A maker of small industrial robots and handling machines needs a flat AC servo motor for joints with little depth behind the mounting plate. Its fitters bolt the motor on, plug it in and expect the axis to know its position at once, without homing. A failed position sensor must be replaceable without disturbing bearings or windings. Vertical loads have their own holding brakes.

The motor fits the standard 80 mm square mounting: a 70 h7 pilot 3 mm high, and four M6 screws on a 90 mm circle. The shaft is 14 h6, ends 30 mm ahead of the mounting face, and has a 5 × 5 × 20 key and an M4 end thread 15 mm deep. The coupling covers its outer 22 mm, so nothing fixed may stand more than 8 mm ahead of the face.

The existing 200 V amplifier gives 3.2 A continuously and 10 A at peak. It supplies the encoder with 5 V and 3.6 V battery power, and reads it serially. Its cables end in a 4-pole power and a 9-pole signal connector, at least 250 mm from the motor.

| Need | Target or limit |
|---|---|
| Continuous output, on a 250 × 250 × 12 mm aluminium plate in 40 °C air | 400 W at 3000 rpm |
| Peak torque; top speed | 3.8 N m; 4500 rpm |
| Position | absolute, 131,072 counts a turn |
| Turn count kept with signal cable unplugged | 30 min |
| Load at shaft end | 245 N radial, 98 N thrust either way |
| Bearing life at those loads, 3000 rpm | 15,000 h |
| Rotor inertia | 0.5 kg cm² at most |
| Depth behind mounting face | 105 mm at most |
| Fixed parts above the 80 mm square | 20 mm at most |
| Mass, complete | 2.0 kg at most |
| Dust and water | IP65, except shaft passage and plugs |
| Volume | 20,000 a year |

The maker has winding, pressing, machining and grinding shops, and regular suppliers of extrusions, castings, forgings, mouldings, sheet metal, rubber, sintered parts, magnets, bearings, electronics and cables.

The designer's answer:

**What the joint asks**

400 W at 3000 rpm is 400 / 314 = 1.27 N m. With the bearings 53.7 mm apart and the 245 N acting 37.3 mm ahead of the front one, the rear bearing carries 245 × 37.3 / 53.7 = 170 N and the front one 415 N. At peak torque the key carries 3.8 / 0.007 = 543 N.

**Torque in a short body**

1. **Fill the 80 mm square.** Torque follows rotor diameter squared times length. A slim 60 mm body would hold a rotor of about 26 mm, whose core must grow from 32 to 58 mm; the motor would be about 118 mm deep. A 45 mm rotor could be 19 mm long, but its inertia would be about 0.6 kg cm². A 35 mm rotor with a 32 mm core meets both limits: ½ × 0.23 kg × (1.75 cm)² is about 0.35 kg cm².

2. **Closed stator ring, twelve teeth, eight poles.** Separate teeth can be wound fuller, but must then be joined into a true circle. In a closed ring, a 2 mm lane between coils passes a 1.6 mm winding needle and leaves about 33 mm² for each coil side. The 68 turns, 0.66 mm over the enamel, take 68 × 0.66² = 30 mm². I estimate 2.8 A at the rating and 8.8 A at peak.

3. **Two staggered rows of magnets.** Twelve slots and eight poles cog every 15°. Turning one row by 7.5° sets the two rows' main ripples against each other. The poles stand 3.75° off the core's key, so one sheet serves both packs, one pack being turned over. Each magnet pulls outward with about 11 N at 4500 rpm; epoxy and an aramid wrap hold it. The wrap clears the stator by 0.5 mm.

**Getting 66 W out**

4. **Potted winding in a shrunk aluminium frame.** Copper loses 3 × 2.8² × 2.0 Ω = 47 W hot; I estimate 66 W in all. Over about 0.16 m² of plate and housing at 10 W/m²K, that is a mean rise of some 41 K; as the plate is cooler at its edges, I expect the housing at about 85 °C. Epoxy carries heat from the coils to the frame, buries the joints and takes a pull on the power wires. The frame is die-cast A380, because its cored channels, lead pad and earth pocket come with the casting.

**Holding the shaft when aluminium grows**

5. **Steel sleeves for both bearings.** A 35 mm bearing directly in aluminium would lose about 0.03 mm of fit over 80 K. The front 6202 is bonded in a steel sleeve and wedged by a bevelled circlip. That sleeve has 0.07 mm of interference; tolerances take 0.025 and heat 0.032, so 0.013 remains. At about 2 MPa this holds π × 39 × 11 × 2 × 0.12 ≈ 320 N, against 98 N of thrust.

6. **Fixed front, floating rear.** The rear 6001 slides in its sleeve under 40 N from a wave washer. More preload would stop all axial movement, but cost life in the front bearing. The shaft is C45, and bending stays below 30 MPa nominal at its grooves.

7. **Front bearing and seal inside the flange.** The seal uses the depth of a boss 6.5 mm ahead of the face, and the bearing sits just behind the face. The depth adds up to flange 9, frame 57, bracket 10, gasket 0.9 and cover 15.1: 92 mm.

**Knowing the angle**

8. **Optical disc.** A magnetic chip reading one pole pair must divide a single sine wave 131,072 times, close to the motor's own field. A 512-line glass disc needs division by 256. Disc, lamp, carrier and board form one module, tried before fitting. A shim under the hub sets the 0.8 mm gap between disc and mask.

9. **Turn count on the board.** A 0.22 F capacitor falling by about 1.1 V at 0.1 mA lasts 2,400 s.

**Keeping water out around two leads**

10. **Flying leads.** Panel connectors would take the height and still need cables. The power wires pass a rubber bush and the resin; the encoder cable's bush is trapped between bracket and cover. O-rings of 1.5 mm cord, squeezed 23%, seal both ends of the frame, and a foam gasket seals the cover.

**Making**

- Frame, flange and bracket: die-cast A380, seats machined, then painted with the seats masked.
- Stator and rotor sheets: 0.5 mm M400-50A, stamped and interlocked in the die. Balance rings: stamped brass.
- Shaft: turned, milled, hardened under the seal, ground.
- Bearing sleeves: turned from free-cutting steel tube. Encoder hub: turned and milled aluminium.
- Cover, encoder carrier and power outlet: moulded PBT-GF30. Insulators: PA6-GF30. Outlet cap: PA6.
- Lead bushes: moulded NBR. Gasket: die-cut EPDM foam.
- Coil pins: brass, tinned. Two FR4 boards.
- Bought: bearings, magnets, seals, circlips, fasteners, disc, lamp, detector, wire, slot tape, resin, plugs.

**Assembly and service**

1. Fit insulators, slot liners and pins to the stator; wind it; solder on the ring board and phase wires.
2. Heat the frame and drop the stator onto its shoulder, located by a pin.
3. Fit earth lug, wires, outlet, bush and cap; pot.
4. Press the front balance ring and both packs on the shaft; bond the magnets; press on the rear ring; wrap, magnetise, balance and fit the rear bearing.
5. Fit sleeve, front bearing and circlip in the flange; press in the rotor; add shaft circlip and oil seal.
6. Guide the rotor into the stator. The 28 mm rear bearing passes the 36.4 mm bore.
7. Fit the bracket and tighten four M4 × 70 bolts.
8. Pick the shim and fit the encoder module.
9. Plug in the encoder lead and store the zero; close gasket, bush and cover.
10. Test, fit the key and bag the shaft.

To change the encoder, remove four cover screws, the board plug, the hub screw and three carrier screws. The zero must then be stored again.

**Check against the brief**

- 400 W continuous: to be tested. Copper runs at 2.8 / 0.283 = 9.9 A/mm²; I expect the winding near 100 °C.
- 3.8 N m and 4500 rpm: to be tested. About 120 V at 3000 rpm becomes 180 V, close to the supply; if low mains gives less, the coils need fewer turns.
- Amplifier current: 2.8 and 8.8 A estimated, of 3.2 and 10 A; to be tested.
- 131,072 counts, absolute: met as resolution. A disc 0.01 mm off centre errs by 0.01 / 15 rad, about 14 counts.
- Turn count for 30 min: about 40 estimated; to be tested. The capacitor's supplier must confirm that tolerance and ageing leave 0.165 F.
- Shaft loads: strength met; a notch factor of 4 gives 120 MPa, against about 250 for C45 in fatigue. The sleeve's grip isn't shown: flattened roughness may take only 0.009 of its 0.013 mm, so the finish must be specified. Inward thrust above 40 N can still move the shaft by the front bearing's play, estimated at up to 0.15 mm of the reading gap; as the shim sets the 0.8 mm only within 0.05, the encoder must be shown to read at 0.6 mm, or the washer made stiffer and the front bearing's life worked out again.
- Bearing life: met for fatigue. At the front bearing, with thrust and preload together, (7,650 N rating / 490 N equivalent load)³ is 3,800 million turns, about 21,000 h against 15,000. Grease life near 85 °C is open until the bearing maker gives it.
- Inertia: met, about 0.37 kg cm² of 0.5, with shaft and rings.
- Depth: met, 92 mm of 105. Outlets: met, 16 mm of 20. Boss: met, 6.5 mm of 8.
- Mass: met, 1.7 kg of 2.0, with leads.
- IP65: to be tested. The cover's top edge has no screw, and the warm cable bush lifts it, so the foam is least squeezed there. Work out that gap when hot, and stiffen the edge if it opens.
- Mounting, shaft and lead length: met, with leads of about 300 mm against 250. Plug wiring and the amplifier's serial protocol must be checked on a sample.
- Encoder replacement: met; the bracket stays bolted over bearings and winding.
- 20,000 a year: the processes suit it, but winding and potting times must be checked against 80 motors a day (250 days).

One more point stays open: at the worst tolerances the frame's grip on the stator falls to about nothing when hot. The locating pin then takes the torque, 3.8 / 0.036 = 106 N, and the resin holds the stack in place. The stack's ±0.045 mm must be narrowed; ±0.025 would leave 0.01 mm of grip.

design.py (build123d, millimetres) builds the pieces and their assembly, and ends with product, the parts list, where each made piece names the folder of its shop programs. Its other words: bodies: what moves as one, the first standing still; joins: how the copies of a body hold; joints: a tree, each at 0 in the pose drawn; loose: taken away before the rest moves; flexible: thin and springy; cables: drawn only; order: each copy with the way it comes from, and how far; show: about six seconds of the product at work; stands: false if it is held, hung or bolted down; mounted: what a wall, door or bench holds; in_place: wound, tied or threaded where it sits; yearly: how many are made in a year; spec: the ratings, loads, sizes and flows of such a product; drives: what moves each axis; tools: tool points with their payload; tolerances: datums, sizes and fits that matter, by piece. Part 1 of 3:

FILE: design.py
"""Flat 400 W AC servo motor: 80 mm flange, 3000 rpm, keyed shaft, 17-bit absolute encoder, no brake.

Pieces on the motor's axis are built about Z, which runs from the shaft's end to the cover; their Y is up.
A name that ends in _Z is a distance behind the mounting face.
"""

import functools
import math

from build123d import *


# ---------------------------------------------------------------- body
SIDE = 80
FLAT = 46  # what the corner reliefs leave of each side
RELIEF_ROOT, RELIEF_R = 27.5, 5.5  # room for the head of an M6 cap screw
EDGE_R = 1
WALL = 3  # of bracket and cover
STOCK = 0.5  # on cast faces that are machined
LEAD_IN = 0.4  # chamfer of spigots and seats
SPIGOT_PLAY = 0.04
SHOULDER_NEAR, SHOULDER_FAR = 19.5, 35  # screws stand in the shoulders beside the reliefs
BOLT_PLACES = [(i * SHOULDER_NEAR, j * SHOULDER_FAR) for i, j in ((1, 1), (-1, 1), (-1, -1), (1, -1))]
COVER_SCREW_PLACES = [(y, x) for x, y in BOLT_PLACES]
BOLT_D, BOLT_L, BOLT_HOLE, BOLT_HEAD_HOLE, BOLT_SEAT_Z = 4, 70, 4.5, 7.5, 4.5
DOWEL_D, DOWEL_L, DOWEL_IN, DOWEL_PRESS, DOWEL_DRILL, DOWEL_PLACE = 2.5, 8, 4.5, 0.01, 2.3, (11.5, -37)  # one in each end of the frame clocks flange and bracket
DOWEL_SOCKET, DOWEL_SOCKET_DEPTH, DOWEL_BOSS_D = 2.95, 4, 6  # cored, for the free ends of those dowels
CORD, GROOVE_W, GROOVE_DEPTH = 1.5, 2, 1.15  # O-rings, squeezed 23%

# ---------------------------------------------------------------- front flange
PLATE_T, PLATE_R, PLATE_DRAFT = 8, 5, 1
FRAME_Z = 9
MOUNT_PCD, MOUNT_HOLE = 90, 6.6  # the 80 mm servo flange: four M6 bolts in ISO 273 medium holes
WASHER_SEAT_D = 12.8  # takes an ISO 7089 washer M6, 12 across
PILOT_D, PILOT_H = 70, 3  # 70 h7
BOSS_D, BOSS_H, BOSS_R = 56, 6.5, 1
SEAL_D, SEAL_W, SEAL_DEPTH = 30, 7, 7.3  # DIN 3760 lip seal, pressed in flush
SEAL_STOP_D = 28
FRONT_BEARING, FRONT_BEARING_Z = (15, 35, 11), 1.8  # 6202, the fixed bearing
FRONT_SLEEVE_D, FRONT_SLEEVE_Z, FRONT_SLEEVE_L = 39, SEAL_DEPTH - BOSS_H, 14.7
FRONT_SLEEVE_PRESS = 0.07  # this fit alone holds the shaft against inward thrust, also when the flange is hot
BORE_CLIP_D, BORE_CLIP_T, BEVEL, BEVEL_FROM_D = 36.7, 1.5, 15, 34.2  # as seated; its bevel wedges the outer ring against the sleeve's lip
BORE_CLIP_GROOVE, BORE_CLIP_TAKE_UP = 37.2, 0.2  # the groove begins so far under the ring's face
BORE_CLIP_SPRING = 0.15  # the circlip is drawn so far out into the bevel that it presses on
FRONT_HUB_D = 44
FRONT_SPIGOT_L, FRONT_SPIGOT_BORE = 4, 64.5
FRONT_RIBS, RIB_T, FRONT_RIB_Z = 4, 2.5, 11
RECESS_RIM, RECESS_Z, RECESS_DRAFT, BOLT_BOSS_D, CORNER_T = 1.9, 4, 3, 9.6, 6.2  # cored out from behind, under the frame and in the corners

# ---------------------------------------------------------------- frame
FRAME_L, FRAME_DRAFT = 57, 0.5  # it tapers toward the flange to leave the die
FRONT_REGISTER, STATOR_SEAT, REAR_REGISTER = 70, 72, 72.5
PAD_W, PAD_L, PAD_H = 21, 11.5, 2
OUTLET_Z = 60
WINDOW_L, WINDOW_W = 15, 5  # for the power outlet
CHANNEL, CHANNEL_DRAFT = [(11, 37.6, 1.5), (24.8, 28.4, 1.5), (21.5, 37.6, 2)], 0.75  # cored through each shoulder; the bolts pass in four of them
STATOR_PIN_L, STATOR_PIN_IN, STATOR_PIN_Z = 6, 1.1, 50  # a dowel under the label runs in the stator's notch and clocks it
EARTH_R, EARTH_ANGLE, EARTH_Z, EARTH_POCKET_D = 40.5, 151, 58.8, 6.4  # the earth screw stands in a pocket of the rear face
EARTH_SCREW_D, EARTH_SCREW_L, EARTH_THREAD_L = 3, 6, 5.5
SLIT_D, SLIT_W, SLIT_R = 14, 2, 34  # the lug reaches that pocket from the bore, under the O-ring's land
BRACKET_Z = FRAME_Z + FRAME_L

# ---------------------------------------------------------------- stator
TEETH, SHEET, SHEETS = 12, 0.5, 64
STACK_Z, STACK_L = 20, SHEET * SHEETS
STATOR_D, STATOR_BORE = STATOR_SEAT + 0.09, 36.4  # the frame is shrunk on; 0.05 of this is left when it is hot
TOOTH_W, TOOTH_FROM, TOOTH_TO, TIP_FROM, SLOT_MOUTH = 5.2, 20, 32, 18.7, 2.6
HALF_PITCH = 180 / TEETH
LOCK_D, LOCK_H, LOCK_PRESS, LOCKS = 1.2, 0.25, 0.02, 4  # half-sheared pegs lock each sheet of stator and rotor into the next, in the die
YOKE_R, YOKE_HOLE, YOKE_PEG_D, YOKE_PEG_L = 33.5, 1.6, 1.5, 2  # interlocks, and holes for the insulators' pegs, lie behind the teeth
STATOR_NOTCH_W, STATOR_NOTCH_DEPTH, STATOR_NOTCH_R = DOWEL_D + 0.1, 1.3, 0.3
LINER_T, LINER_R, LINER_SHORT, SLOT_BOTTOM_R = 0.25, 0.25, 0.3, 2  # one film a slot; it laps both insulators by their thickness
INSULATOR_D, INSULATOR_BORE, INSULATOR_T = 69.4, 37.6, 1.5
INNER_WALL_W, INNER_WALL_H, OUTER_WALL_H, INSULATOR_WALL, POST_H, POST_D = 7.2, 3.5, 5.5, 1.3, 4.3, 2.7
PIN_D, PIN_L, PIN_DEPTH, PIN_PRESS, PIN_RADIUS, PIN_GAP, PIN_CHAMFER = 1.1, 6.6, 3, 0.01, 33.3, 3, 0.15
COIL_FROM, COIL_TO, COIL_BUILD, COIL_GAP = TOOTH_FROM + 0.3, TOOTH_TO - 0.4, 3.6, 2  # the gap is the lane of the 1.6 mm winding needle
WIRE_D, TURNS = 0.6, 68  # 0.66 over the enamel: six layers have room for 75 turns; 0.38 ohm a coil
RATED_VOLTS, RATED_AMPS, PEAK_AMPS = 120, 2.8, 8.8  # with the magnets at 100 C: 1.27 N m and 3.8 N m at the shaft
# At its rating it loses 66 W, 47 of them in the copper. On its 250 x 250 x 12 aluminium plate in air of 40 C the housing reaches about 85 C, the winding 100 C.
RING_BOARD_D, RING_BOARD_BORE, RING_BOARD_T, PIN_HOLE, LEAD_HOLE = 70, 40, 1.2, 1.3, 1.4
RING_BOARD_Z = STACK_Z + STACK_L + OUTER_WALL_H
LEAD_PADS = [(-1.5, 22.4), (3.5, 22.2), (8.5, 21)]  # U, V, W
LEAD_TURN_Y, EARTH_TURN_Y, EARTH_TURN_R, LEAD_BEND_R = 28, 24.5, 26.5, 7  # the wires bend inside the ring of pins, and cross it straight
POTTING_ROOM = 0.7  # between the resin and the cast faces of flange and bracket
RELIEF_Z = STACK_Z + STACK_L + 1.5  # behind it the frame's bore clears the stator

# ---------------------------------------------------------------- shaft and rotor
SHAFT_D, SHAFT_OUT = 14, 30  # 14 h6
KEY_W, KEY_L, KEYWAY_DEPTH, KEY_Z, KEY_PRESS = 5, 20, 3, -18.5, 0.02  # DIN 6885 A in a P9 keyway
KEY_ANGLE = 160
END_THREAD, END_THREAD_L = 4, 15
SHOULDER_Z, SHOULDER_BREAK = -8, 0.1  # a hub stops on this square shoulder, 1.5 clear of the boss; the seal goes over it on a fitting sleeve
SHAFT_CLIP_GROOVE, SHAFT_CLIP_SLOT, SHAFT_CLIP_T = 14.3, 1.1, 1  # DIN 471
BEARING_PRESS = 0.01  # m5, which asks for bearings of clearance C3
COLLAR_D, CORE_SEAT_D, CORE_PRESS, REAR_COLLAR_D, NECK_D = 19.5, 17, 0.06, 16, 11
REAR_BEARING, REAR_BEARING_Z = (12, 28, 8), 57  # 6001, floating
TAIL_D, TAIL_Z, TAIL_END_Z, TAIL_THREAD, TAIL_THREAD_L = 8, 73, 78.5, 3, 7.5
FLAT_AT, FLAT_L = 4.45, 2.2  # on the neck, for the encoder hub's dog
CORE_KEYWAY_W, CORE_KEYWAY_AT, TONGUE_W, TONGUE_H, TONGUE_R = 3, 7.3, 2.9, 1, 0.5  # a tongue in each sheet's bore keys the core
RAMP_L, CENTRE_LIP, UNDERCUT, UNDERCUT_W = 1.2, 0.4, 0.25, 1  # lead-ins, centres and grinding reliefs
POLES, STAGGER = 8, 7.5
CORE_D, CORE_RIB_W, CORE_RIB_H, CORE_RIB_R = 29, 0.8, 0.6, 0.25
MAGNET_T, MAGNET_EDGE, BOND, WRAP_T = 3, 1.2, 0.05, 0.2
ROTOR_D = CORE_D + 2 * MAGNET_T
BALANCE_D, BALANCE_T, BALANCE_HOLES, BALANCE_HOLE, BALANCE_PCD = 32, 1.5, 12, 3, 24.5
SHAFT_END_D, TAIL_SEAT_D = SHAFT_D - 0.005, TAIL_D - 0.005  # h6 and g5, ground
FRONT_SEAT_D, REAR_SEAT_D = FRONT_BEARING[0] + BEARING_PRESS, REAR_BEARING[0] + BEARING_PRESS
COLLAR_Z, NECK_Z = FRONT_BEARING_Z + FRONT_BEARING[2], REAR_BEARING_Z + REAR_BEARING[2] + 0.5
CORE_FROM_Z, CORE_TO_Z = STACK_Z - BALANCE_T, STACK_Z + STACK_L + BALANCE_T + 0.5

# ---------------------------------------------------------------- rear bracket
BRACKET_L, BRACKET_DRAFT = 10, 1
WEB_FROM, WEB_TO = 0.5, 3.5
REAR_SPIGOT_L, REAR_SPIGOT_BORE = 3.5, 66.5
SLEEVE_D, SLEEVE_CHAMFER, SLEEVE_LIP_T, SLEEVE_LIP_D, REAR_HUB_D = 32, 0.5, 0.8, 21, 37
SLEEVE_PRESS, SLEEVE_PLAY = 0.06, 0.035  # the play is that of both steel sleeves; pressing them in takes 0.02 of it
WAVE_H = 1.4  # the wave washer stands 3.4 high when free, and pushes 40 N at this height
SLEEVE_L = REAR_BEARING[2] + WAVE_H + SLEEVE_LIP_T
SHAFT_HOLE, CARRIER_PILOT_D, CARRIER_Z = 14, 20, 70
SINK_D, SINK_DEPTH, TAP_LEAD_D = 5.2, 4, 2.9  # cored into the shoulders, behind each thread
BLOCK_W, BLOCK_L, BLOCK_H, BLOCK_R, BLOCK_FILLET = 24, 6, 11, 0.8, 1.2  # each half of the encoder outlet
BUSH_SQUEEZE = 0.5  # both lead bushes are this much wider than their seats
BUSH_D, WING_W, WING_FROM, WING_TO, WING_DEPTH = 9, 17.6, 40.2, 47.8, 3

# ---------------------------------------------------------------- cover
GASKET_GAP, GASKET_T, STANDOFF_D = 0.9, 1.5, 6  # stand-offs round the screws stop the foam at 40% squeeze; it follows the top edge, which the lead's bush lifts
COVER_Z = BRACKET_Z + BRACKET_L + GASKET_GAP
BODY_L = 92
COVER_L, COVER_DRAFT, COVER_BACK_T, COVER_R = BODY_L - COVER_Z, 1, 2.5, 0.6
NOTCH_X, NOTCH_Y, NOTCH_DEPTH, NOTCH_R = 31, 15.5, 5, 2
COVER_SCREW_D, COVER_SCREW_L, COVER_HOLE, CORED_HOLE = 3, 20, 3.4, 5.6
WASHER_T, SPRING_WASHER_T = 0.5, {2.5: 0.6, 3: 0.8}
FIN_T, FIN_FROM, FIN_TO, FIN_OUT = 1.5, 33.2, 36.1, 2.5  # they centre the cover in the bracket

# ---------------------------------------------------------------- encoder
CARRIER_D, CARRIER_H, CARRIER_T, SHIELD_D, CARRIER_POST_D = 45, 13, 1.5, 40, 7
CARRIER_PCD, CARRIER_ANGLE, CARRIER_SCREW_D, CARRIER_SCREW_L = 45, 30, 2.5, 20
SPACER_D, SPACER_BORE, SPACER_PRESS, SPACER_GRIP = 4, 2.8, 0.04, 3  # brass tubes in the posts take the screws' force, and earth the screen
PEG_D, PEG_L, PEG_HOLE, PEG_R, PEG_BOSS_D = 2, 2.4, 2.1, 21, 3.6  # two pegs place the board; one below clocks the carrier on its pilot
TRACK_R = 15
LAMP_D, LAMP_H, LAMP_FLANGE_D, LAMP_FLANGE_T, LAMP_TAB, LAMP_LIFT = 4.7, 5.2, 5.4, 0.5, 1, 3  # JEDEC TO-46 with a lens; it ends 0.8 under the disc
LEG_D, LEG_GAP, LEG_DROP, LEG_R, LEG_HOLE = 0.45, 2.54, 1.8, 22, 0.8
LAMP_WAY_W, LEG_WAY_L, FUNNEL_D = 6.4, 2.4, 1.8
DISC_D, DISC_T, DISC_Z = 36, 1, 79
HUB_D, HUB_FLANGE_D, HUB_FLANGE_T, HUB_DEPTH, HUB_FLOOR, HUB_HOLE, HUB_SCREW_L = 12, 21, 1.5, 5.3, 3.5, 3.4, 10
DOG_L, DOG_AT, HUB_FLOAT = 2, FLAT_AT + 0.05, 0.5  # off the shaft, the hub floats so far between carrier and board, and the disc touches nothing
SHIM = (3, 6, 0.5)  # DIN 988, picked from 0.1 to 1 for the measured height of the shaft's end: it sets the reading gap within 0.05
HUB_Z = TAIL_END_Z + SHIM[2] - HUB_DEPTH
DETECTOR, MASK = (5, 5, 1.7), (4, 4, 0.5)  # the mask stands 0.8 over the disc
BACKUP, BACKUP_X, BACKUP_PITCH = (6.5, 10.5, 11.5), -26.5, 5  # the supercapacitor hangs under the board, outside the shield
BOARD_D, BOARD_T, BOARD_BORE, BOARD_TOP, BOARD_HOLE = 62, 1.6, 8, 19.5, 2.7
BOARD_Z = CARRIER_Z + CARRIER_H
SOCKET, SOCKET_PITCH, SOCKET_Y = (13.25, 4.05, 4.25), 1.25, 16.5  # JST GH, eight poles

# ---------------------------------------------------------------- power outlet
OUTLET_W, OUTLET_L, OUTLET_H, OUTLET_WALL = 9, 19, 13, 1.5
NECK_W, NECK_L, NECK_H, OUTLET_SPIGOT_H = 7.4, 15.6, 3.5, 5
BARB_AT, BARB_H, BARB_OUT, BARB_W, BARB_PITCH, BARBS = 9.5, 1.5, 0.45, 2, 5.5, 3
CAP_T, FLAP_T, FLAP_H, FLAP_L, FLAP_PLAY, LATCH_PLAY = 1, 0.8, 5, 16.5, 0.1, 0.2
POWER_BUSH_H = 5.5  # it lies against the cap, and the potting fills the room below it

# ---------------------------------------------------------------- leads
CORE_WIRE_D, WIRE_PITCH, SLEEVING_D, ENCODER_CABLE_D, SIGNAL_WIRE_D = 2.2, 3, 7.6, 6.8, 0.9
LUG_T, LUG_NECK, LUG_BARREL, LUG_BARREL_L, LUG_L = 0.75, 2.8, 3.3, 4.5, 9
PLUG_PITCH = 4.2
POWER_PLUG_AT, POWER_PLUG_LEAN, POWER_PLUG_L, POWER_PLUG_W = (-170, 40, 29), 11, 19.6, 9.6
ENCODER_PLUG_AT, ENCODER_PLUG_LEAN, ENCODER_PLUG_L, ENCODER_PLUG_W = (-158.5, 59, 0.7), 7, 24, 14
SHELL_FROM, SHELL_ROOM_TO, SHELL_TO = 22.5, 33.5, 44
LABEL, LABEL_Z = (30, 27, 0.1), 38.5
# z, middle x and y, half depth and half height: the bag narrows under the band, and its closed end is pressed flat
BAG_ROWS = [(-8.2, 1.1, -0.8, 8.9, 8.4), (-13, 1.1, 0, 8.8, 7.5), (-22, 1.1, 0, 8.8, 7.5), (-30.5, 1.1, -1.9, 9.3, 9.2), (-39, 0.3, -2.7, 1.2, 8.7), (-47, 0, -2.7, 0.5, 8.7)]
BAND_T, BAND_W, BAND_PLACES = 0.9, 1.4, (-20, -16)

BOTTOM = (Align.CENTER, Align.CENTER, Align.MIN)
TOP = (Align.CENTER, Align.CENTER, Align.MAX)
TAP_DRILL = {2.5: 2.05, 3: 2.5, 4: 3.3}
PITCH = {2.5: 0.45, 3: 0.5, 4: 0.7}


# ================================================================ sketches and helpers
def slope(degrees):
    return math.tan(math.radians(degrees))


def turned_by(point, degrees):
    c, s = math.cos(math.radians(degrees)), math.sin(math.radians(degrees))
    return (point[0] * c - point[1] * s, point[0] * s + point[1] * c)


def half_section(*points):
    """The half section (radius, z) of a round body."""
    with BuildSketch(Plane.XZ) as section:
        with BuildLine():
            Polyline(*points, close=True)
        make_face()
    return section.sketch


def rounded_outline(corners):
    """A polygon through corners (x, y) or (x, y, radius), listed anticlockwise."""
    with BuildSketch() as outline:
        Polygon(*[c[:2] for c in corners], align=None)
        for radius in sorted({c[2] for c in corners if len(c) == 3}):
            places = [c[:2] for c in corners if c[2:] == (radius,)]
            fillet(outline.vertices().filter_by(lambda v: any(math.dist((v.X, v.Y), p) < 0.001 for p in places)), radius)
    return outline.sketch


def rectangle(width, height, radius=0, at=(0, 0)):
    with BuildSketch() as outline:
        with Locations(at):
            RectangleRounded(width, height, radius) if radius else Rectangle(width, height)
    return outline.sketch


def slot(width, length):
    """An oblong that lies along Y."""
    with BuildSketch() as outline:
        SlotOverall(length, width, rotation=90)
    return outline.sketch


def drafted(outline, wide_at, narrow_at, draft):
    """A prism of that outline at the height wide_at, which leans in by draft on its way to narrow_at."""
    start = Plane((0, 0, wide_at), z_dir=(0, 0, narrow_at - wide_at))
    prism = Solid.extrude(outline.faces()[0].translate(start.origin), (0, 0, narrow_at - wide_at))
    return prism.draft(prism.faces().sort_by(Axis.Z)[1:-1], start, draft)


def drafted_round(diameter, wide_at, narrow_at, draft):
    r = diameter / 2
    return revolve(half_section((0, wide_at), (r, wide_at), (r - abs(narrow_at - wide_at) * slope(draft), narrow_at), (0, narrow_at)), Axis.Z, mode=Mode.PRIVATE)


def four_corners(corner):
    return [(*turned_by(c, 90 * k), *c[2:]) for k in range(4) for c in corner]


BODY_CORNERS = four_corners([(SIDE / 2, FLAT / 2, EDGE_R), (RELIEF_ROOT, RELIEF_ROOT, RELIEF_R), (FLAT / 2, SIDE / 2, EDGE_R)])
ROOM_SHOULDER = [(SIDE / 2 - WALL, 14, 1.5), (31, 15.5, 3), (29.2, 22.2, 1.5)]  # round a screw
ROOM_CORNERS = four_corners(ROOM_SHOULDER + [(y, x, r) for x, y, r in ROOM_SHOULDER[::-1]])
CARRIER_PLACES = [turned_by((CARRIER_PCD / 2, 0), CARRIER_ANGLE + 120 * k) for k in range(3)]
MOUNT_PLACES = [turned_by((MOUNT_PCD / 2, 0), 45 + 90 * k) for k in range(4)]
TOOTH_ANGLES = [HALF_PITCH + 2 * HALF_PITCH * k for k in range(TEETH)]
PIN_PLACES = [turned_by((PIN_RADIUS, side * PIN_GAP / 2), a) for a in TOOTH_ANGLES for side in (-1, 1)]
WIRE_PLACES = [(k - 1.5) * WIRE_PITCH for k in range(4)]  # earth, U, V, W
EARTH_PLACE = turned_by((EARTH_R, 0), EARTH_ANGLE)
STATOR_PIN = Rot(0, 0, HALF_PITCH) * Pos(STATOR_SEAT / 2 - STATOR_PIN_IN, 0, STATOR_PIN_Z) * Rot(0, 90, 0)
PEG_PLACES = [turned_by((PEG_R, 0), CARRIER_ANGLE + 60 + 120 * k) for k in (1, 2)]
STATOR_LOCKS, YOKE_PLACES = [[turned_by((YOKE_R, 0), a) for a in TOOTH_ANGLES[first::TEETH // LOCKS]] for first in (2, 1)]
ROTOR_LOCKS = [turned_by((BALANCE_PCD / 2, 0), 360 / LOCKS * k) for k in range(LOCKS)]  # those of the end sheets lie in the balance rings' holes


def spigot(diameter, root, tip):
    """Half section of a spigot with its O-ring groove, from the root to the chamfered tip."""
    r, way, middle = (diameter - SPIGOT_PLAY) / 2, math.copysign(1, tip - root), (root + tip) / 2
    near, far, floor = middle - way * GROOVE_W / 2, middle + way * GROOVE_W / 2, diameter / 2 - GROOVE_DEPTH
    return [(r, root), (r, near), (floor, near), (floor, far), (r, far), (r, tip - way * LEAD_IN), (r - LEAD_IN, tip)]


def outlet_block(seam, end):
    """Half of the encoder outlet, on top of bracket or cover."""
    top = SIDE / 2 + BLOCK_H
    outline = rounded_outline([(BLOCK_W / 2, SIDE / 2 - 2), (BLOCK_W / 2, top, BLOCK_R), (-BLOCK_W / 2, top, BLOCK_R), (-BLOCK_W / 2, SIDE / 2 - 2)])
    with BuildPart() as block:
        add(drafted(outline, seam, end, 2))
        fillet(block.faces().sort_by_distance((0, top - 5, end))[0].edges().filter_by(lambda e: e.center().Y > SIDE / 2), BLOCK_R / 2)
    return block.part


def block_root(part, seam):
    """The edges where that half stands on the body."""
    near = part.edges().filter_by(lambda e: abs(e.center().X) < BLOCK_W / 2 + 0.1 and abs(e.center().Y - SIDE / 2) < 0.3)
    return near.filter_by(lambda e: 0.5 < abs(e.center().Z - seam) < BLOCK_L + 1)


def bush_seat(seam, way, axis_at):
    """The trough and the pocket that hold the encoder lead's bush."""
    with BuildPart() as seat:
        add(drafted(rectangle(WING_W, WING_TO - WING_FROM, 1, (0, (WING_FROM + WING_TO) / 2)), seam - way * STOCK, seam + way * WING_DEPTH, 3))
        with BuildSketch(Plane.XZ.offset(-(SIDE / 2 - WALL - 2))):
            with Locations((0, axis_at)):
                Circle(BUSH_D / 2)
            with Locations((0, axis_at - way)):
                Rectangle(BUSH_D, 2)
        extrude(amount=-(BLOCK_H + WALL + 4))
    return seat.part


# ================================================================ castings and cover
def flange_recess():
    """Pockets round the spigot, between the bosses of the body bolts."""
    rim, flat, root, face = SIDE / 2 - RECESS_RIM - 0.1, FLAT / 2 - 1.5, RELIEF_ROOT - 1.4, FRAME_Z + STOCK
    with BuildPart() as recess:
        add(drafted(rounded_outline(four_corners([(rim, flat, 2), (root, root, RELIEF_R + RECESS_RIM), (flat, rim, 2)])), face, RECESS_Z, RECESS_DRAFT))
        add(drafted_round(FRONT_REGISTER + 2 * STOCK, face, RECESS_Z, -RECESS_DRAFT), mode=Mode.SUBTRACT)
        fillet(recess.faces().sort_by(Axis.Z)[0].edges(), 0.6)
        with Locations(*BOLT_PLACES):
            add(drafted_round(BOLT_BOSS_D, face, RECESS_Z, -RECESS_DRAFT), mode=Mode.SUBTRACT)
        with Locations(DOWEL_PLACE):  # the dowel's boss runs into that of the bolt beside it
            add(drafted(rectangle(2 * DOWEL_BOSS_D, 2 * DOWEL_BOSS_D, at=(DOWEL_BOSS_D / 2, 0)), face, RECESS_Z, -RECESS_DRAFT), mode=Mode.SUBTRACT)
    return recess.part


@functools.cache
def flange_casting():
    hub, rim, face = FRONT_HUB_D / 2, FRONT_SPIGOT_BORE / 2, FRAME_Z + STOCK
    tip, pilot, floor = FRAME_Z + FRONT_SPIGOT_L, PILOT_D / 2 + STOCK, RIB_T - BOSS_H
    seal, seat, step = SEAL_D / 2 - STOCK, FRONT_SLEEVE_D / 2 - STOCK, FRONT_SLEEVE_Z + STOCK
    with BuildPart() as casting:
        add(drafted(rectangle(SIDE, SIDE, PLATE_R), -STOCK, PLATE_T, PLATE_DRAFT))
        corners = drafted(rectangle(SIDE - 2 * RECESS_RIM, SIDE - 2 * RECESS_RIM, PLATE_R - RECESS_RIM), PLATE_T, CORNER_T, 2 * RECESS_DRAFT)
        add(corners.fillet(0.6, corners.faces().sort_by(Axis.Z)[0].edges()), mode=Mode.SUBTRACT)
        add(drafted(rounded_outline(BODY_CORNERS), -STOCK, face, PLATE_DRAFT))
        add(drafted_round(2 * pilot, -STOCK, -PILOT_H, 3))
        add(drafted_round(BOSS_D, -PILOT_H, -BOSS_H, 3))
        fillet(casting.faces().sort_by(Axis.Z)[0].edges(), BOSS_R)
        add(drafted_round(FRONT_REGISTER + 2 * STOCK, face, tip, 2))
        # cored out from behind, between hub and spigot
        pocket = half_section((hub, tip), (hub + 0.5, floor), (BOSS_D / 2 - 3.3, floor), (BOSS_D / 2 - 3, 0.5), (rim - 0.6, 0.5), (rim, tip))
        revolve(pocket.faces()[0].fillet_2d(0.9, pocket.vertices().filter_by(lambda v: v.Z < 1)), Axis.Z, mode=Mode.SUBTRACT)
        with PolarLocations(0, FRONT_RIBS, 45):
            add(drafted(rectangle(rim - hub + 3, RIB_T + 1, at=((rim + hub) / 2, 0)), -PILOT_H - 0.5, FRONT_RIB_Z, 2) & drafted_round(2 * pilot - 3, -PILOT_H + 1, tip, 0))
            add(drafted(rectangle(7, RIB_T + 1, at=(hub + 2, 0)), floor - 0.5, 0, 2))
        revolve(half_section((0, -BOSS_H), (seal + 0.2, -BOSS_H), (seal - 0.2, step), (seat - 0.4, step), (seat + 0.2, tip), (0, tip)), Axis.Z, mode=Mode.SUBTRACT)
        with Locations(*MOUNT_PLACES):
            add(drafted_round(MOUNT_HOLE - 0.6, PLATE_T, -STOCK, 3), mode=Mode.SUBTRACT)
            add(drafted_round(WASHER_SEAT_D, CORNER_T, face, -RECESS_DRAFT), mode=Mode.SUBTRACT)
        with Locations(DOWEL_PLACE):
            add(drafted_round(DOWEL_SOCKET, face, FRAME_Z - DOWEL_SOCKET_DEPTH, 2), mode=Mode.SUBTRACT)
        add(flange_recess(), mode=Mode.SUBTRACT)
        with Locations(*BOLT_PLACES):
            add(drafted_round(BOLT_HEAD_HOLE - 0.4, -STOCK, BOLT_SEAT_Z - STOCK, 4), mode=Mode.SUBTRACT)
            add(drafted_round(BOLT_HOLE - 0.5, face, BOLT_SEAT_Z - STOCK, 4), mode=Mode.SUBTRACT)
    return casting.part


def make_front_flange():
    pilot, seal, seat, out, tip = PILOT_D / 2 - 0.01, SEAL_D / 2, FRONT_SLEEVE_D / 2, SIDE, FRAME_Z + FRONT_SPIGOT_L
    with BuildPart() as flange:
        add(flange_casting())
        # mounting face and pilot
        revolve(half_section((out, 0), (pilot, 0), (pilot, LEAD_IN - PILOT_H), (pilot - 2 * LEAD_IN, -LEAD_IN - PILOT_H), (out, -LEAD_IN - PILOT_H)), Axis.Z, mode=Mode.SUBTRACT)
        revolve(half_section((out, FRAME_Z), *spigot(FRONT_REGISTER, FRAME_Z, tip), (out, tip)), Axis.Z, mode=Mode.SUBTRACT)
        # seats of seal and sleeve
        revolve(half_section((0, -BOSS_H), (seal + LEAD_IN / 2, -BOSS_H), (seal, LEAD_IN - BOSS_H), (seal, FRONT_SLEEVE_Z), (seat, FRONT_SLEEVE_Z),
                             (seat, tip - LEAD_IN), (seat + LEAD_IN, tip), (0, tip)), Axis.Z, mode=Mode.SUBTRACT)
        with Locations(*MOUNT_PLACES):
            Hole(MOUNT_HOLE / 2)
        with Locations(*[Location((x, y, 0), (180, 0, 0)) for x, y in BOLT_PLACES]):
            CounterBoreHole(BOLT_HOLE / 2, BOLT_HEAD_HOLE / 2, BOLT_SEAT_Z)
    return flange.part


def bevel_at(radius):
    """Height of the bore circlip's bevel over the bearing's face."""
    return BORE_CLIP_T - (radius - BEVEL_FROM_D / 2) * slope(BEVEL)


def make_front_sleeve():
    """The fixed bearing is bonded in steel, which grows with it, and is wedged between lip and circlip."""
    r, bore, groove, stop = (FRONT_SLEEVE_D + FRONT_SLEEVE_PRESS) / 2, (FRONT_BEARING[1] + SLEEVE_PLAY) / 2, BORE_CLIP_GROOVE / 2, SEAL_STOP_D / 2
    lip, face = FRONT_BEARING_Z - FRONT_SLEEVE_Z, COLLAR_Z - FRONT_SLEEVE_Z
    with BuildPart() as sleeve:
        revolve(half_section((stop, 0), (r - SLEEVE_CHAMFER, 0), (r, SLEEVE_CHAMFER), (r, FRONT_SLEEVE_L), (bore + LEAD_IN, FRONT_SLEEVE_L), (bore, FRONT_SLEEVE_L - LEAD_IN), (bore, lip), (stop, lip)), Axis.Z)
        revolve(half_section((stop, face - BORE_CLIP_TAKE_UP), (groove, face - BORE_CLIP_TAKE_UP), (groove, face + bevel_at(groove)), (stop, face + bevel_at(stop))), Axis.Z, mode=Mode.SUBTRACT)
    return sleeve.part


def frame_channels(end):
    """What is cored from that end: half of each channel, but the earth screw's shoulder has only its pocket at the rear."""
    outlines = [[(*turned_by(c, 90 * k), c[2]) for c in corners] for k in range(4) for corners in (CHANNEL, [(y, x, r) for x, y, r in CHANNEL[::-1]])]
    others = sorted(outlines, key=lambda corners: math.dist(corners[1][:2], EARTH_PLACE))[1:]
    with BuildPart() as channels:
        for corners in others if end > 0 else outlines:
            add(drafted(rounded_outline(corners), end, FRAME_L / 2, CHANNEL_DRAFT))
        if end > 0:
            with Locations(EARTH_PLACE):
                add(drafted_round(EARTH_POCKET_D - STOCK, end, EARTH_Z + STOCK - FRAME_Z, 3))
    return channels.part


def drilled(diameter, length, core, depth):
    """A blind hole that is drilled to depth, and reamed or tapped over length; it runs down from z = 0."""
    section = half_section((0, 0), (diameter / 2, 0), (diameter / 2, -length), (core / 2, -length), (core / 2, -depth), (0, -depth - core / 2 / slope(59)))
    return revolve(section, Axis.Z, mode=Mode.PRIVATE)


@functools.cache
def frame_casting():
    back, shoulder = FRAME_L + STOCK, STACK_Z - FRAME_Z + STOCK
    with BuildPart() as casting:
        add(drafted(rounded_outline(BODY_CORNERS), back, -STOCK, FRAME_DRAFT))
        add(drafted(rectangle(PAD_W, 2 * PAD_H, 0.6, (0, SIDE / 2)), back, FRAME_L - PAD_L, FRAME_DRAFT))
        revolve(half_section((0, -STOCK), (FRONT_REGISTER / 2 - 0.3, -STOCK), (FRONT_REGISTER / 2 - 0.7, shoulder), (STATOR_SEAT / 2 - 0.95, shoulder), (REAR_REGISTER / 2 - 0.3, back), (0, back)),
                Axis.Z, mode=Mode.SUBTRACT)
        for end in (-STOCK, back):
            add(frame_channels(end), mode=Mode.SUBTRACT)
    return casting.part


def make_frame():
    front, seat, rear = FRONT_REGISTER / 2, STATOR_SEAT / 2, REAR_REGISTER / 2
    shoulder, relief = STACK_Z - FRAME_Z, RELIEF_Z - FRAME_Z
    thread = drilled(EARTH_SCREW_D, EARTH_THREAD_L, TAP_DRILL[EARTH_SCREW_D], EARTH_THREAD_L + 3 * PITCH[EARTH_SCREW_D])
    dowel_hole = drilled(DOWEL_D - DOWEL_PRESS, DOWEL_IN, DOWEL_DRILL, DOWEL_IN + 0.5)
    with BuildPart() as frame:
        add(frame_casting())
        split(bisect_by=Plane.XY, keep=Keep.TOP)
        split(bisect_by=Plane.XY.offset(FRAME_L), keep=Keep.BOTTOM)
        revolve(half_section((0, 0), (front + LEAD_IN, 0), (front, 2 * LEAD_IN), (front, shoulder), (seat, shoulder), (seat, relief - 2 * LEAD_IN), (rear, relief),
                             (rear, FRAME_L - 2 * LEAD_IN), (rear + LEAD_IN, FRAME_L), (0, FRAME_L)), Axis.Z, mode=Mode.SUBTRACT)
        with BuildSketch(Plane.XZ.offset(-SIDE / 2 - 2 * PAD_H)):
            with Locations((0, OUTLET_Z - FRAME_Z)):
                SlotOverall(WINDOW_L, WINDOW_W)
        extrude(amount=12, mode=Mode.SUBTRACT)
        # pocket, slit and thread of the earth screw
        with Locations((*turned_by((SLIT_R, 0), EARTH_ANGLE), EARTH_Z - FRAME_Z)):
            Cylinder(SLIT_D / 2, SLIT_W, align=BOTTOM, mode=Mode.SUBTRACT)
        with Locations((*EARTH_PLACE, EARTH_Z - FRAME_Z)):
            Cylinder(EARTH_POCKET_D / 2, BRACKET_Z - EARTH_Z, align=BOTTOM, mode=Mode.SUBTRACT)
            add(thread, mode=Mode.SUBTRACT)
        # dowels
        with Locations((*DOWEL_PLACE, FRAME_L), Location((*DOWEL_PLACE, 0), (180, 0, 0))):
            add(dowel_hole, mode=Mode.SUBTRACT)
        with BuildSketch(Plane.YZ.rotated((0, 0, HALF_PITCH))):
            with Locations((0, STATOR_PIN_Z - FRAME_Z)):
                Circle((DOWEL_D - DOWEL_PRESS) / 2)
        extrude(amount=SIDE, mode=Mode.SUBTRACT)
    return frame.part


@functools.cache
def bracket_casting():
    back, hub, rim, seat = BRACKET_L + STOCK, REAR_HUB_D / 2, REAR_SPIGOT_BORE / 2, SLEEVE_D / 2 - STOCK
    hub_end, pad = REAR_BEARING_Z - BRACKET_Z, CARRIER_Z - BRACKET_Z + STOCK
    floor = hub_end + SLEEVE_L - STOCK
    with BuildPart() as casting:
        add(drafted(rounded_outline(BODY_CORNERS), back, -STOCK, BRACKET_DRAFT))
        add(outlet_block(back, BRACKET_L - BLOCK_L))
        fillet(block_root(casting, back), BLOCK_FILLET)
        add(drafted_round(REAR_REGISTER + 2 * STOCK, -STOCK, -REAR_SPIGOT_L, 2))
        add(drafted_round(REAR_HUB_D + 0.4, -REAR_SPIGOT_L, hub_end, 2))
        # the web lies between the winding's room and the encoder's
        pocket = half_section((hub + 0.2, -REAR_SPIGOT_L), (rim, -REAR_SPIGOT_L), (rim - 0.3, WEB_FROM), (hub + 0.5, WEB_FROM))
        revolve(pocket.faces()[0].fillet_2d(0.8, pocket.vertices().filter_by(lambda v: v.Z > 0)), Axis.Z, mode=Mode.SUBTRACT)
        room = drafted(rounded_outline(ROOM_CORNERS), back, WEB_TO, 3)
        add(room.fillet(0.8, room.faces().sort_by(Axis.Z)[0].edges()), mode=Mode.SUBTRACT)
        add(drafted_round(CARRIER_PCD + CARRIER_POST_D - 0.5, WEB_TO, pad, 5))
        add(drafted_round(CARRIER_PILOT_D + 2 * STOCK, pad, pad + CARRIER_T - STOCK, 5))
        with Locations((DOWEL_PLACE[0], DOWEL_PLACE[1] + 1)):
            add(drafted_round(DOWEL_BOSS_D, WEB_TO - 0.5, DOWEL_SOCKET_DEPTH + 2, 3))
        with Locations(DOWEL_PLACE):
            add(drafted_round(DOWEL_SOCKET, -STOCK, DOWEL_SOCKET_DEPTH, 2), mode=Mode.SUBTRACT)
        revolve(half_section((0, hub_end), (seat + 0.2, hub_end), (seat - 0.3, floor), (SHAFT_HOLE / 2, floor), (SHAFT_HOLE / 2 + 0.4, back), (0, back)), Axis.Z, mode=Mode.SUBTRACT)
        add(bush_seat(back, -1, BRACKET_L + GASKET_GAP / 2), mode=Mode.SUBTRACT)
        with Locations(*BOLT_PLACES):
            add(drafted_round(SINK_D, back, BRACKET_L - SINK_DEPTH + 1, 5), mode=Mode.SUBTRACT)
            add(drafted_round(TAP_LEAD_D, -STOCK, BRACKET_L - SINK_DEPTH + 1, 1.5), mode=Mode.SUBTRACT)
            add(drafted_round(BOLT_D + 2 * (LEAD_IN + STOCK), -STOCK, 3 * LEAD_IN, 45), mode=Mode.SUBTRACT)  # leads the bolt into its thread
        with Locations(*COVER_SCREW_PLACES):
            add(drafted_round(SINK_D, -STOCK, SINK_DEPTH, 5), mode=Mode.SUBTRACT)
    return casting.part


def make_rear_bracket():
    hub_end, pad, pilot, seat = REAR_BEARING_Z - BRACKET_Z, CARRIER_Z - BRACKET_Z, (CARRIER_PILOT_D - SPIGOT_PLAY) / 2, SLEEVE_D / 2
    pad_r, floor = (CARRIER_PCD + CARRIER_POST_D) / 2, hub_end + SLEEVE_L
    with BuildPart() as bracket:
        add(bracket_casting())
        split(bisect_by=Plane.XY.offset(BRACKET_L), keep=Keep.BOTTOM)
        revolve(half_section((SIDE, 0), *spigot(REAR_REGISTER, 0, -REAR_SPIGOT_L), (SIDE, -REAR_SPIGOT_L)), Axis.Z, mode=Mode.SUBTRACT)
        revolve(half_section((0, hub_end), (seat + LEAD_IN, hub_end), (seat, hub_end + LEAD_IN), (seat, floor), (0, floor)), Axis.Z, mode=Mode.SUBTRACT)
        # seat and pilot of the encoder carrier
        revolve(half_section((pad_r, pad), (pilot, pad), (pilot, pad + CARRIER_T - LEAD_IN), (pilot - 2 * LEAD_IN, pad + CARRIER_T + LEAD_IN), (pad_r, pad + CARRIER_T + LEAD_IN)), Axis.Z, mode=Mode.SUBTRACT)
        with Locations(*BOLT_PLACES):
            Hole(BOLT_D / 2)
        with Locations(*COVER_SCREW_PLACES):
            Hole(COVER_SCREW_D / 2)
        with Locations(PEG_PLACES[0]):
            Hole(PEG_HOLE / 2)
        with Locations(*CARRIER_PLACES):
            Hole(CARRIER_SCREW_D / 2)
    return bracket.part


def make_bearing_sleeve():
    """The floating bearing slides in steel, and the wave washer bears on its lip."""
    with BuildPart() as sleeve:
        Cylinder((SLEEVE_D + SLEEVE_PRESS) / 2, SLEEVE_L, align=BOTTOM)
        Hole(SLEEVE_LIP_D / 2)
        Cylinder((REAR_BEARING[1] + SLEEVE_PLAY) / 2, SLEEVE_L - SLEEVE_LIP_T, align=BOTTOM, mode=Mode.SUBTRACT)
        chamfer(sleeve.faces().sort_by(Axis.Z)[-1].edges().sort_by(SortBy.RADIUS)[-1], SLEEVE_CHAMFER)
        chamfer(sleeve.faces().sort_by(Axis.Z)[0].edges().sort_by(SortBy.RADIUS)[0], LEAD_IN)
    return sleeve.part


def notch(corner, grown=0):
    """Outline of the notch for the cover screw in that corner, or of the wall round it."""
    sx, sy, size = math.copysign(1, corner[0]), math.copysign(1, corner[1]), 20
    return rectangle(size, size, NOTCH_R + grown, (sx * (NOTCH_X - grown + size / 2), sy * (NOTCH_Y - grown + size / 2)))


@functools.cache
def cover_room():
    inside, floor = COVER_L - COVER_BACK_T, COVER_L - NOTCH_DEPTH
    with BuildPart() as room:
        add(drafted(rounded_outline(ROOM_CORNERS), 0, inside, COVER_DRAFT))
        fillet(room.faces().sort_by(Axis.Z)[-1].edges(), 1)
        for place in COVER_SCREW_PLACES:
            add(drafted(notch(place, COVER_BACK_T), COVER_L, floor - COVER_BACK_T, COVER_DRAFT), mode=Mode.SUBTRACT)
    return room.part


def make_encoder_cover():
    inside, floor = COVER_L - COVER_BACK_T, COVER_L - NOTCH_DEPTH
    with BuildPart() as cover:
        add(drafted(rounded_outline(BODY_CORNERS), 0, COVER_L, COVER_DRAFT))
        fillet(cover.faces().sort_by(Axis.Z)[-1].edges(), COVER_R)
        add(outlet_block(0, BLOCK_L - GASKET_GAP / 2))
        fillet(block_root(cover, 0), BLOCK_FILLET)
        for place in COVER_SCREW_PLACES:
            add(drafted(notch(place), COVER_L, floor, COVER_DRAFT), mode=Mode.SUBTRACT)
        add(cover_room(), mode=Mode.SUBTRACT)
        add(bush_seat(0, 1, -GASKET_GAP / 2), mode=Mode.SUBTRACT)
        with Locations(*COVER_SCREW_PLACES):
            add(drafted_round(STANDOFF_D, 0, -GASKET_GAP, 3))
            add(drafted_round(COVER_HOLE + 0.2, -GASKET_GAP, floor, 0.52), mode=Mode.SUBTRACT)
        with Locations(*BOLT_PLACES):  # cored to keep the wall even
            add(drafted_round(CORED_HOLE, 0, inside, COVER_DRAFT), mode=Mode.SUBTRACT)
        with PolarLocations(0, 4, 45):
            add(drafted(rectangle(5, FIN_T + 0.3, at=(FIN_FROM + 2.3, 0)), inside + 0.5, 0, 0.6))
            add(drafted(rectangle(FIN_TO - FIN_FROM, FIN_T - 0.1, at=((FIN_FROM + FIN_TO) / 2, 0)), 0, -FIN_OUT, 5))
    return cover.part


def gasket_corners():
    """One band round the encoder's room and up both sides of the lead's bush."""
    top, gap, room = SIDE / 2 + BLOCK_H, BUSH_D / 2, SIDE / 2 - WALL - 0.1
    outer = [(-gap, top), (-BLOCK_W / 2, top, BLOCK_R), (-BLOCK_W / 2, SIDE / 2, BLOCK_FILLET)]
    inner = [(-gap, room), (-gap, WING_FROM), (-WING_W / 2, WING_FROM, 1), (-WING_W / 2, WING_TO, 1), (-gap, WING_TO)]
    shrunk = [(x * room / (room + 0.1), y * room / (room + 0.1), r) for x, y, r in ROOM_CORNERS]
    other = lambda side: [(-c[0], *c[1:]) for c in side[::-1]]
    return outer + BODY_CORNERS[3:] + BODY_CORNERS[:3] + other(outer) + other(inner) + (shrunk[6:] + shrunk[:6])[::-1] + inner


def make_cover_gasket():
    with BuildPart() as gasket:
        extrude(rounded_outline(gasket_corners()), amount=GASKET_T)
        with Locations(*COVER_SCREW_PLACES):
            Hole(STANDOFF_D / 2)
    return gasket.part


def make_encoder_bush():
    """Z runs along the lead; the wings lie in the pockets of bracket and cover."""
    start = SIDE / 2 - WALL
    with BuildPart() as bush:
        Cylinder((BUSH_D + BUSH_SQUEEZE) / 2, BLOCK_H + WALL, align=BOTTOM)
        fillet(bush.faces().sort_by(Axis.Z)[-1].edges(), 0.5)
        with BuildSketch(Plane.XY.offset(WING_FROM + 0.4 - start)):
            RectangleRounded(WING_W - 1, 2 * WING_DEPTH - 0.6, 1)
        extrude(amount=WING_TO - WING_FROM - 0.8)
        Hole(ENCODER_CABLE_D / 2)
    return bush.part


# ================================================================ stator
def on_tooth(along, across):
    """A point beside the tooth at +HALF_PITCH, on the side of the slot that lies along X."""
    return turned_by((along, -across), HALF_PITCH)


def tooth_half_width(along, gap):
    """How far from a tooth's middle one may go and stay gap / 2 short of the slot's."""
    return along * slope(HALF_PITCH) - gap / 2 / math.cos(math.radians(HALF_PITCH))


def both_sides(upper):
    return [(c[0], -c[1], *c[2:]) for c in upper if c[1]] + upper[::-1]


def slot_wall():
    """One side of a slot, from the tooth's tip to the middle of the slot's bottom."""
    return [on_tooth(TIP_FROM, tooth_half_width(TIP_FROM, SLOT_MOUTH)), on_tooth(TOOTH_FROM, TOOTH_W / 2), on_tooth(TOOTH_TO, TOOTH_W / 2), (TOOTH_TO / math.cos(math.radians(HALF_PITCH)), 0)]


def slot_corners():
    tip, root, back, middle = slot_wall()
    return both_sides([(STATOR_BORE / 2 - 1.5, SLOT_MOUTH / 2), tip, (*root, 0.3), (*back, 0.3), (*middle, SLOT_BOTTOM_R)])


def slotted_ring(outside, bore):
    with BuildSketch() as ring:
        Circle(outside / 2)
        Circle(bore / 2, mode=Mode.SUBTRACT)
        with PolarLocations(0, TEETH):
            add(rounded_outline(slot_corners()), mode=Mode.SUBTRACT)
    return ring.sketch


def stator_notch():
    with BuildSketch() as outline:
        with PolarLocations(STATOR_D / 2, 1, HALF_PITCH):
            RectangleRounded(2 * STATOR_NOTCH_DEPTH, STATOR_NOTCH_W, STATOR_NOTCH_R)
    return outline.sketch


def make_stator_lamination():
    with BuildPart() as lamination:
        with BuildSketch():
            add(slotted_ring(STATOR_D, STATOR_BORE))
            add(stator_notch(), mode=Mode.SUBTRACT)
            with Locations(*YOKE_PLACES):
                Circle(YOKE_HOLE / 2, mode=Mode.SUBTRACT)
        extrude(amount=SHEET)
        with Locations(*STATOR_LOCKS):
            Cylinder(LOCK_D / 2, SHEET + LOCK_H, align=BOTTOM)
            Cylinder((LOCK_D - LOCK_PRESS) / 2, LOCK_H, align=BOTTOM, mode=Mode.SUBTRACT)
    return lamination.part


def liner_corners():
    """The liner's face on the iron, from one lip round the slot to the other, with the outer radius of each fold."""
    tip, root, back, middle = slot_wall()
    lip = Vector(tip) + (Vector(root) - Vector(tip)).normalized() * LINER_SHORT
    return both_sides([(lip.X, lip.Y), (*root, LINER_R + LINER_T), (*back, LINER_R + LINER_T), (*middle, SLOT_BOTTOM_R)])


def inside_of(corners, inset):
    """The corners of an open, anticlockwise line of folds, moved in by inset."""
    normals = [Vector(a[1] - b[1], b[0] - a[0]).normalized() for a, b in zip(corners, corners[1:])]
    mitres = [(a + b) / (1 + a.dot(b)) for a, b in zip([normals[0], *normals], [*normals, normals[-1]])]
    return [(c[0] + inset * m.X, c[1] + inset * m.Y, *(radius - inset for radius in c[2:])) for c, m in zip(corners, mitres)]


def make_slot_liner():
    """A length of tape, which the inserter takes off the reel, creases and pushes into the slot that lies along X; the origin is the middle of the stack."""
    with BuildPart() as liner:
        extrude(rounded_outline(liner_corners() + inside_of(liner_corners(), LINER_T)[::-1]), amount=STACK_L / 2 + INSULATOR_T, both=True)
    return liner.part


@functools.cache
def insulator_walls():
    """What stands on the insulator's plate: cheeks for the coils, which also shut the liners in, a seat for the ring board, posts for the pins."""
    reach, inner = 1 / math.cos(math.radians(HALF_PITCH)), COIL_TO + 0.1
    with BuildPart() as walls:
        add(drafted(rounded_outline([turned_by(((inner + INSULATOR_WALL) * reach, 0), a - HALF_PITCH) for a in TOOTH_ANGLES]), INSULATOR_T, OUTER_WALL_H, 1))
        add(drafted(rounded_outline([turned_by((inner * reach, 0), a - HALF_PITCH) for a in TOOTH_ANGLES]), OUTER_WALL_H, INSULATOR_T, 1), mode=Mode.SUBTRACT)
        with PolarLocations(0, TEETH, HALF_PITCH):
            add(drafted(rectangle(4, PIN_GAP + POST_D + 1, at=(COIL_TO + 0.5, 0)), OUTER_WALL_H, POST_H, 3), mode=Mode.SUBTRACT)
            add(drafted(rectangle(INSULATOR_WALL, INNER_WALL_W, at=(COIL_FROM - INSULATOR_WALL / 2 - 0.02, 0)), INSULATOR_T, INNER_WALL_H, 1))
            add(drafted(rectangle(POST_D, PIN_GAP + POST_D, 1, (PIN_RADIUS, 0)), INSULATOR_T, POST_H, 1))
    return walls.part

def make_insulator():
    with BuildPart() as insulator:
        extrude(slotted_ring(INSULATOR_D, INSULATOR_BORE), amount=INSULATOR_T)
        add(insulator_walls())
        with Locations(*YOKE_PLACES):
            add(drafted_round(YOKE_PEG_D, 0, -YOKE_PEG_L, 3))
        with Locations(*STATOR_LOCKS):  # room for the last sheet's pegs
            add(drafted_round(LOCK_D + 0.3, 0, LOCK_H + 0.05, 5), mode=Mode.SUBTRACT)
        with Locations(*[(x, y, POST_H) for x, y in PIN_PLACES]):
            Cylinder((PIN_D - PIN_PRESS) / 2, PIN_DEPTH, align=TOP, mode=Mode.SUBTRACT)
    return insulator.part


COIL_INNER = TOOTH_W / 2 + LINER_T
COIL_FULL_AT = (COIL_INNER + COIL_BUILD - tooth_half_width(0, COIL_GAP)) / slope(HALF_PITCH)  # from here outward all six layers lie


def coil_section(along):
    build = min(tooth_half_width(along, COIL_GAP) - COIL_INNER, COIL_BUILD)
    with BuildSketch(Plane.YZ.offset(along)) as section:
        RectangleRounded(2 * (COIL_INNER + build), STACK_L + 2 * (INSULATOR_T + build), build)
    return section.sketch


def coil_tails():
    """Start and finish of the wire, each wrapped on its pin."""
    height = STACK_L / 2 + POST_H
    with BuildPart() as tails:
        for side in (-1, 1):
            with BuildSketch(Plane.YZ.offset(COIL_TO - 3)):
                with Locations((side * PIN_GAP / 2, height + 0.35)):
                    Circle(WIRE_D / 2)
            extrude(amount=PIN_RADIUS - COIL_TO + 3 - PIN_D / 2 - 0.1)
            with Locations((PIN_RADIUS, side * PIN_GAP / 2, height + 0.03)):
                Cylinder(PIN_D / 2 + WIRE_D, 1.1, align=BOTTOM)
    return tails.part


def make_coil():
    """TURNS of enamelled wire on the tooth that lies along X; the origin is the middle of the stack."""
    with BuildPart() as coil:
        loft([coil_section(along) for along in (COIL_FROM, COIL_FULL_AT, COIL_TO)], ruled=True)
        Box(STATOR_D, 2 * COIL_INNER, STACK_L + 2 * INSULATOR_T, mode=Mode.SUBTRACT)
        add(coil_tails())
        with Locations((PIN_RADIUS, -PIN_GAP / 2), (PIN_RADIUS, PIN_GAP / 2)):
            Hole(PIN_D / 2 + 0.025)
    return coil.part


def make_coil_pin():
    with BuildPart() as pin:
        Cylinder(PIN_D / 2, PIN_L, align=BOTTOM)
        chamfer(pin.edges().filter_by(GeomType.CIRCLE), PIN_CHAMFER)
    return pin.part


def make_ring_board():
    with BuildPart() as board:
        Cylinder(RING_BOARD_D / 2, RING_BOARD_T, align=BOTTOM)
        Hole(RING_BOARD_BORE / 2)
        with Locations(*PIN_PLACES):
            Hole(PIN_HOLE / 2)
        with Locations(*LEAD_PADS):
            Hole(LEAD_HOLE / 2)
    return board.part


def lead_way(k):
    """The middle of power wire k, from its lug or pad, over the ring board and up the outlet to the bush."""
    x, barrel = WIRE_PLACES[k], EARTH_Z + LUG_BARREL / 2
    if k == 0:
        corners = [(*turned_by((r, 0), EARTH_ANGLE), barrel) for r in (EARTH_R - LUG_L + 3, EARTH_TURN_R)] + [(x, EARTH_TURN_Y, OUTLET_Z)]
    else:
        corners = [(*LEAD_PADS[k - 1], OUTLET_Z)] + [(x, LEAD_TURN_Y, OUTLET_Z)] * (LEAD_PADS[k - 1][0] != x)
    corners.append((x, OUTLET_TOP - SIDE / 2 - POWER_BUSH_H + 1, OUTLET_Z))
    with BuildLine() as way:
        FilletPolyline(*corners, radius=LEAD_BEND_R) if len(corners) > 2 else Line(*corners)
    return way.wire()


def winding_room():
    """What coils, insulators, pins and ring board take of the potting, about the middle of the stack."""
    board = STACK_L / 2 + OUTER_WALL_H
    with BuildPart() as room:
        with BuildSketch():
            Circle(INSULATOR_D / 2 + 0.1)
            RegularPolygon(COIL_TO - 0.1, TEETH, major_radius=False, mode=Mode.SUBTRACT)
        extrude(amount=board, both=True)
        with PolarLocations(0, TEETH, HALF_PITCH):
            add(loft([coil_section(along) for along in (COIL_FROM - 0.2, COIL_FULL_AT, COIL_TO + 0.1)], ruled=True, mode=Mode.PRIVATE))
            with Locations((COIL_FROM - INSULATOR_WALL / 2, 0)):
                Box(INSULATOR_WALL + 0.1, INNER_WALL_W, STACK_L + 2 * INNER_WALL_H)
        with BuildSketch(Plane.XY.offset(board)):
            Circle(RING_BOARD_D / 2)
            Circle(RING_BOARD_BORE / 2, mode=Mode.SUBTRACT)
        extrude(amount=RING_BOARD_T)
        with Locations(*[(x, y, board) for x, y in PIN_PLACES]):  # pins and wires with their solder
            Cylinder(0.8 * PIN_D, PIN_L - PIN_DEPTH - OUTER_WALL_H + POST_H + 0.1, align=BOTTOM)
        with Locations(*[(x, y, board) for x, y in LEAD_PADS]):
            Cylinder(LEAD_HOLE, OUTLET_Z - RING_BOARD_Z + CORE_WIRE_D / 2 + 0.2, align=BOTTOM)
    return room.part


def outlet_resin():
    """It shuts the frame's window and runs up the outlet to the bush, where its head rivets the outlet on; in the outlet's coordinates."""
    with BuildPart() as resin:
        add(outlet_room())
        split(bisect_by=Plane.XY.offset(OUTLET_H - POWER_BUSH_H), keep=Keep.BOTTOM)
        with BuildSketch(Plane.XY.offset(-OUTLET_SPIGOT_H)):
            add(slot(WINDOW_W, WINDOW_L))
        extrude(amount=-1.6)
    return resin.part


def make_potting():
    """Epoxy, vacuum-cast round a mandrel once leads and earth are on. It buries pins and joints, and holds the wires against a pull. The origin is the middle of the stack."""
    middle, bore, clear = STACK_Z + STACK_L / 2, STATOR_BORE / 2 + POTTING_ROOM, REAR_HUB_D / 2 + 0.2 + POTTING_ROOM
    front, back = FRAME_Z + FRONT_SPIGOT_L + POTTING_ROOM - middle, BRACKET_Z - REAR_SPIGOT_L - POTTING_ROOM - middle
    board, relief = RING_BOARD_Z - middle, RELIEF_Z - middle
    plate, sleeve, lane = STACK_L / 2 + INSULATOR_T, FRONT_SLEEVE_Z + FRONT_SLEEVE_L + POTTING_ROOM - middle, COIL_GAP / 2 - 0.02
    flank, washer = COIL_INNER + COIL_BUILD + 0.02, LUG_T + SPRING_WASHER_T[EARTH_SCREW_D] + 0.05
    *_, root, lip = [corner[:2] for corner in inside_of(liner_corners(), LINER_T + 0.05)]
    foot = on_tooth(COIL_FROM - 0.05, tooth_half_width(COIL_FROM - 0.05, 2 * lane))
    in_slot = both_sides([(bore, SLOT_MOUTH / 2 - 0.02), lip, root, foot, (on_tooth(COIL_FULL_AT, flank)[0], lane), on_tooth(COIL_TO - 0.2, flank), ((COIL_TO - 0.2) / math.cos(math.radians(HALF_PITCH)), 0)])
    lug = Location((*EARTH_PLACE, EARTH_Z - middle), (0, 0, EARTH_ANGLE + 180))
    with BuildPart() as potting:
        revolve(half_section((bore, sleeve), (FRONT_SLEEVE_D / 2 + POTTING_ROOM, sleeve), (FRONT_HUB_D / 2, front), (FRONT_REGISTER / 2, front), (FRONT_REGISTER / 2, -plate), (bore, -plate)), Axis.Z)
        revolve(half_section((bore, plate), (STATOR_SEAT / 2, plate), (REAR_REGISTER / 2, relief + 0.2), (REAR_REGISTER / 2, back), (clear, back), (clear, board - 1.5), (bore, board - 2)), Axis.Z)
        with Locations(lug * Pos(EARTH_R - SLIT_R, 0)):  # it seals the earth lug's slit
            Cylinder(SLIT_D / 2, SLIT_W, align=BOTTOM)
        add(winding_room(), mode=Mode.SUBTRACT)
        with BuildSketch(Plane.XY.offset(-plate)):
            with PolarLocations(0, TEETH):
                add(rounded_outline(in_slot))
        extrude(amount=2 * plate)
        with BuildSketch(Plane.XY.offset(-STACK_L / 2)):  # it fills the stator's notch, and seals the pin's hole
            add(stator_notch())
            Circle(STATOR_SEAT / 2, mode=Mode.INTERSECT)
        extrude(amount=STACK_L + INSULATOR_T)
        with Locations(Pos(0, 0, -middle) * STATOR_PIN):
            Cylinder(DOWEL_D / 2, STATOR_PIN_L, align=BOTTOM, mode=Mode.SUBTRACT)
        with Locations(Plane((0, OUTLET_FOOT - SIDE / 2, OUTLET_Z - middle), x_dir=(0, 0, 1), z_dir=(0, 1, 0)).location):
            add(outlet_resin())
        with Locations((0, 0, back)):
            Cylinder(REAR_REGISTER / 2, REAR_SPIGOT_L, align=BOTTOM, mode=Mode.SUBTRACT)
        with Locations(lug):  # it locks the earth screw in its pocket; the head and the crimp stay in view
            with Locations((0, 0, washer)):
                Cylinder(EARTH_POCKET_D / 2, middle + back - EARTH_Z - washer, align=BOTTOM)
            Cylinder(EARTH_POCKET_D / 2 - 0.05, washer, align=BOTTOM, mode=Mode.SUBTRACT)
            Cylinder(EARTH_POCKET_D / 2 - 0.35, 2 * LUG_BARREL, align=BOTTOM, mode=Mode.SUBTRACT)
            Box(2 * LUG_L, LUG_NECK, LUG_T, align=BOTTOM, mode=Mode.SUBTRACT)
            with Locations((LUG_L - LUG_BARREL_L / 2, 0)):
                Box(LUG_BARREL_L + 0.1, LUG_BARREL + 0.1, 2 * LUG_BARREL, align=BOTTOM, mode=Mode.SUBTRACT)
        for k in range(len(WIRE_PLACES)):
            way = lead_way(k).moved(Location((0, 0, -middle)))
            with BuildSketch(Plane(way @ 0, z_dir=way % 0)):
                Circle(CORE_WIRE_D / 2 + 0.02)
            sweep(path=way, mode=Mode.SUBTRACT)
    return potting.part
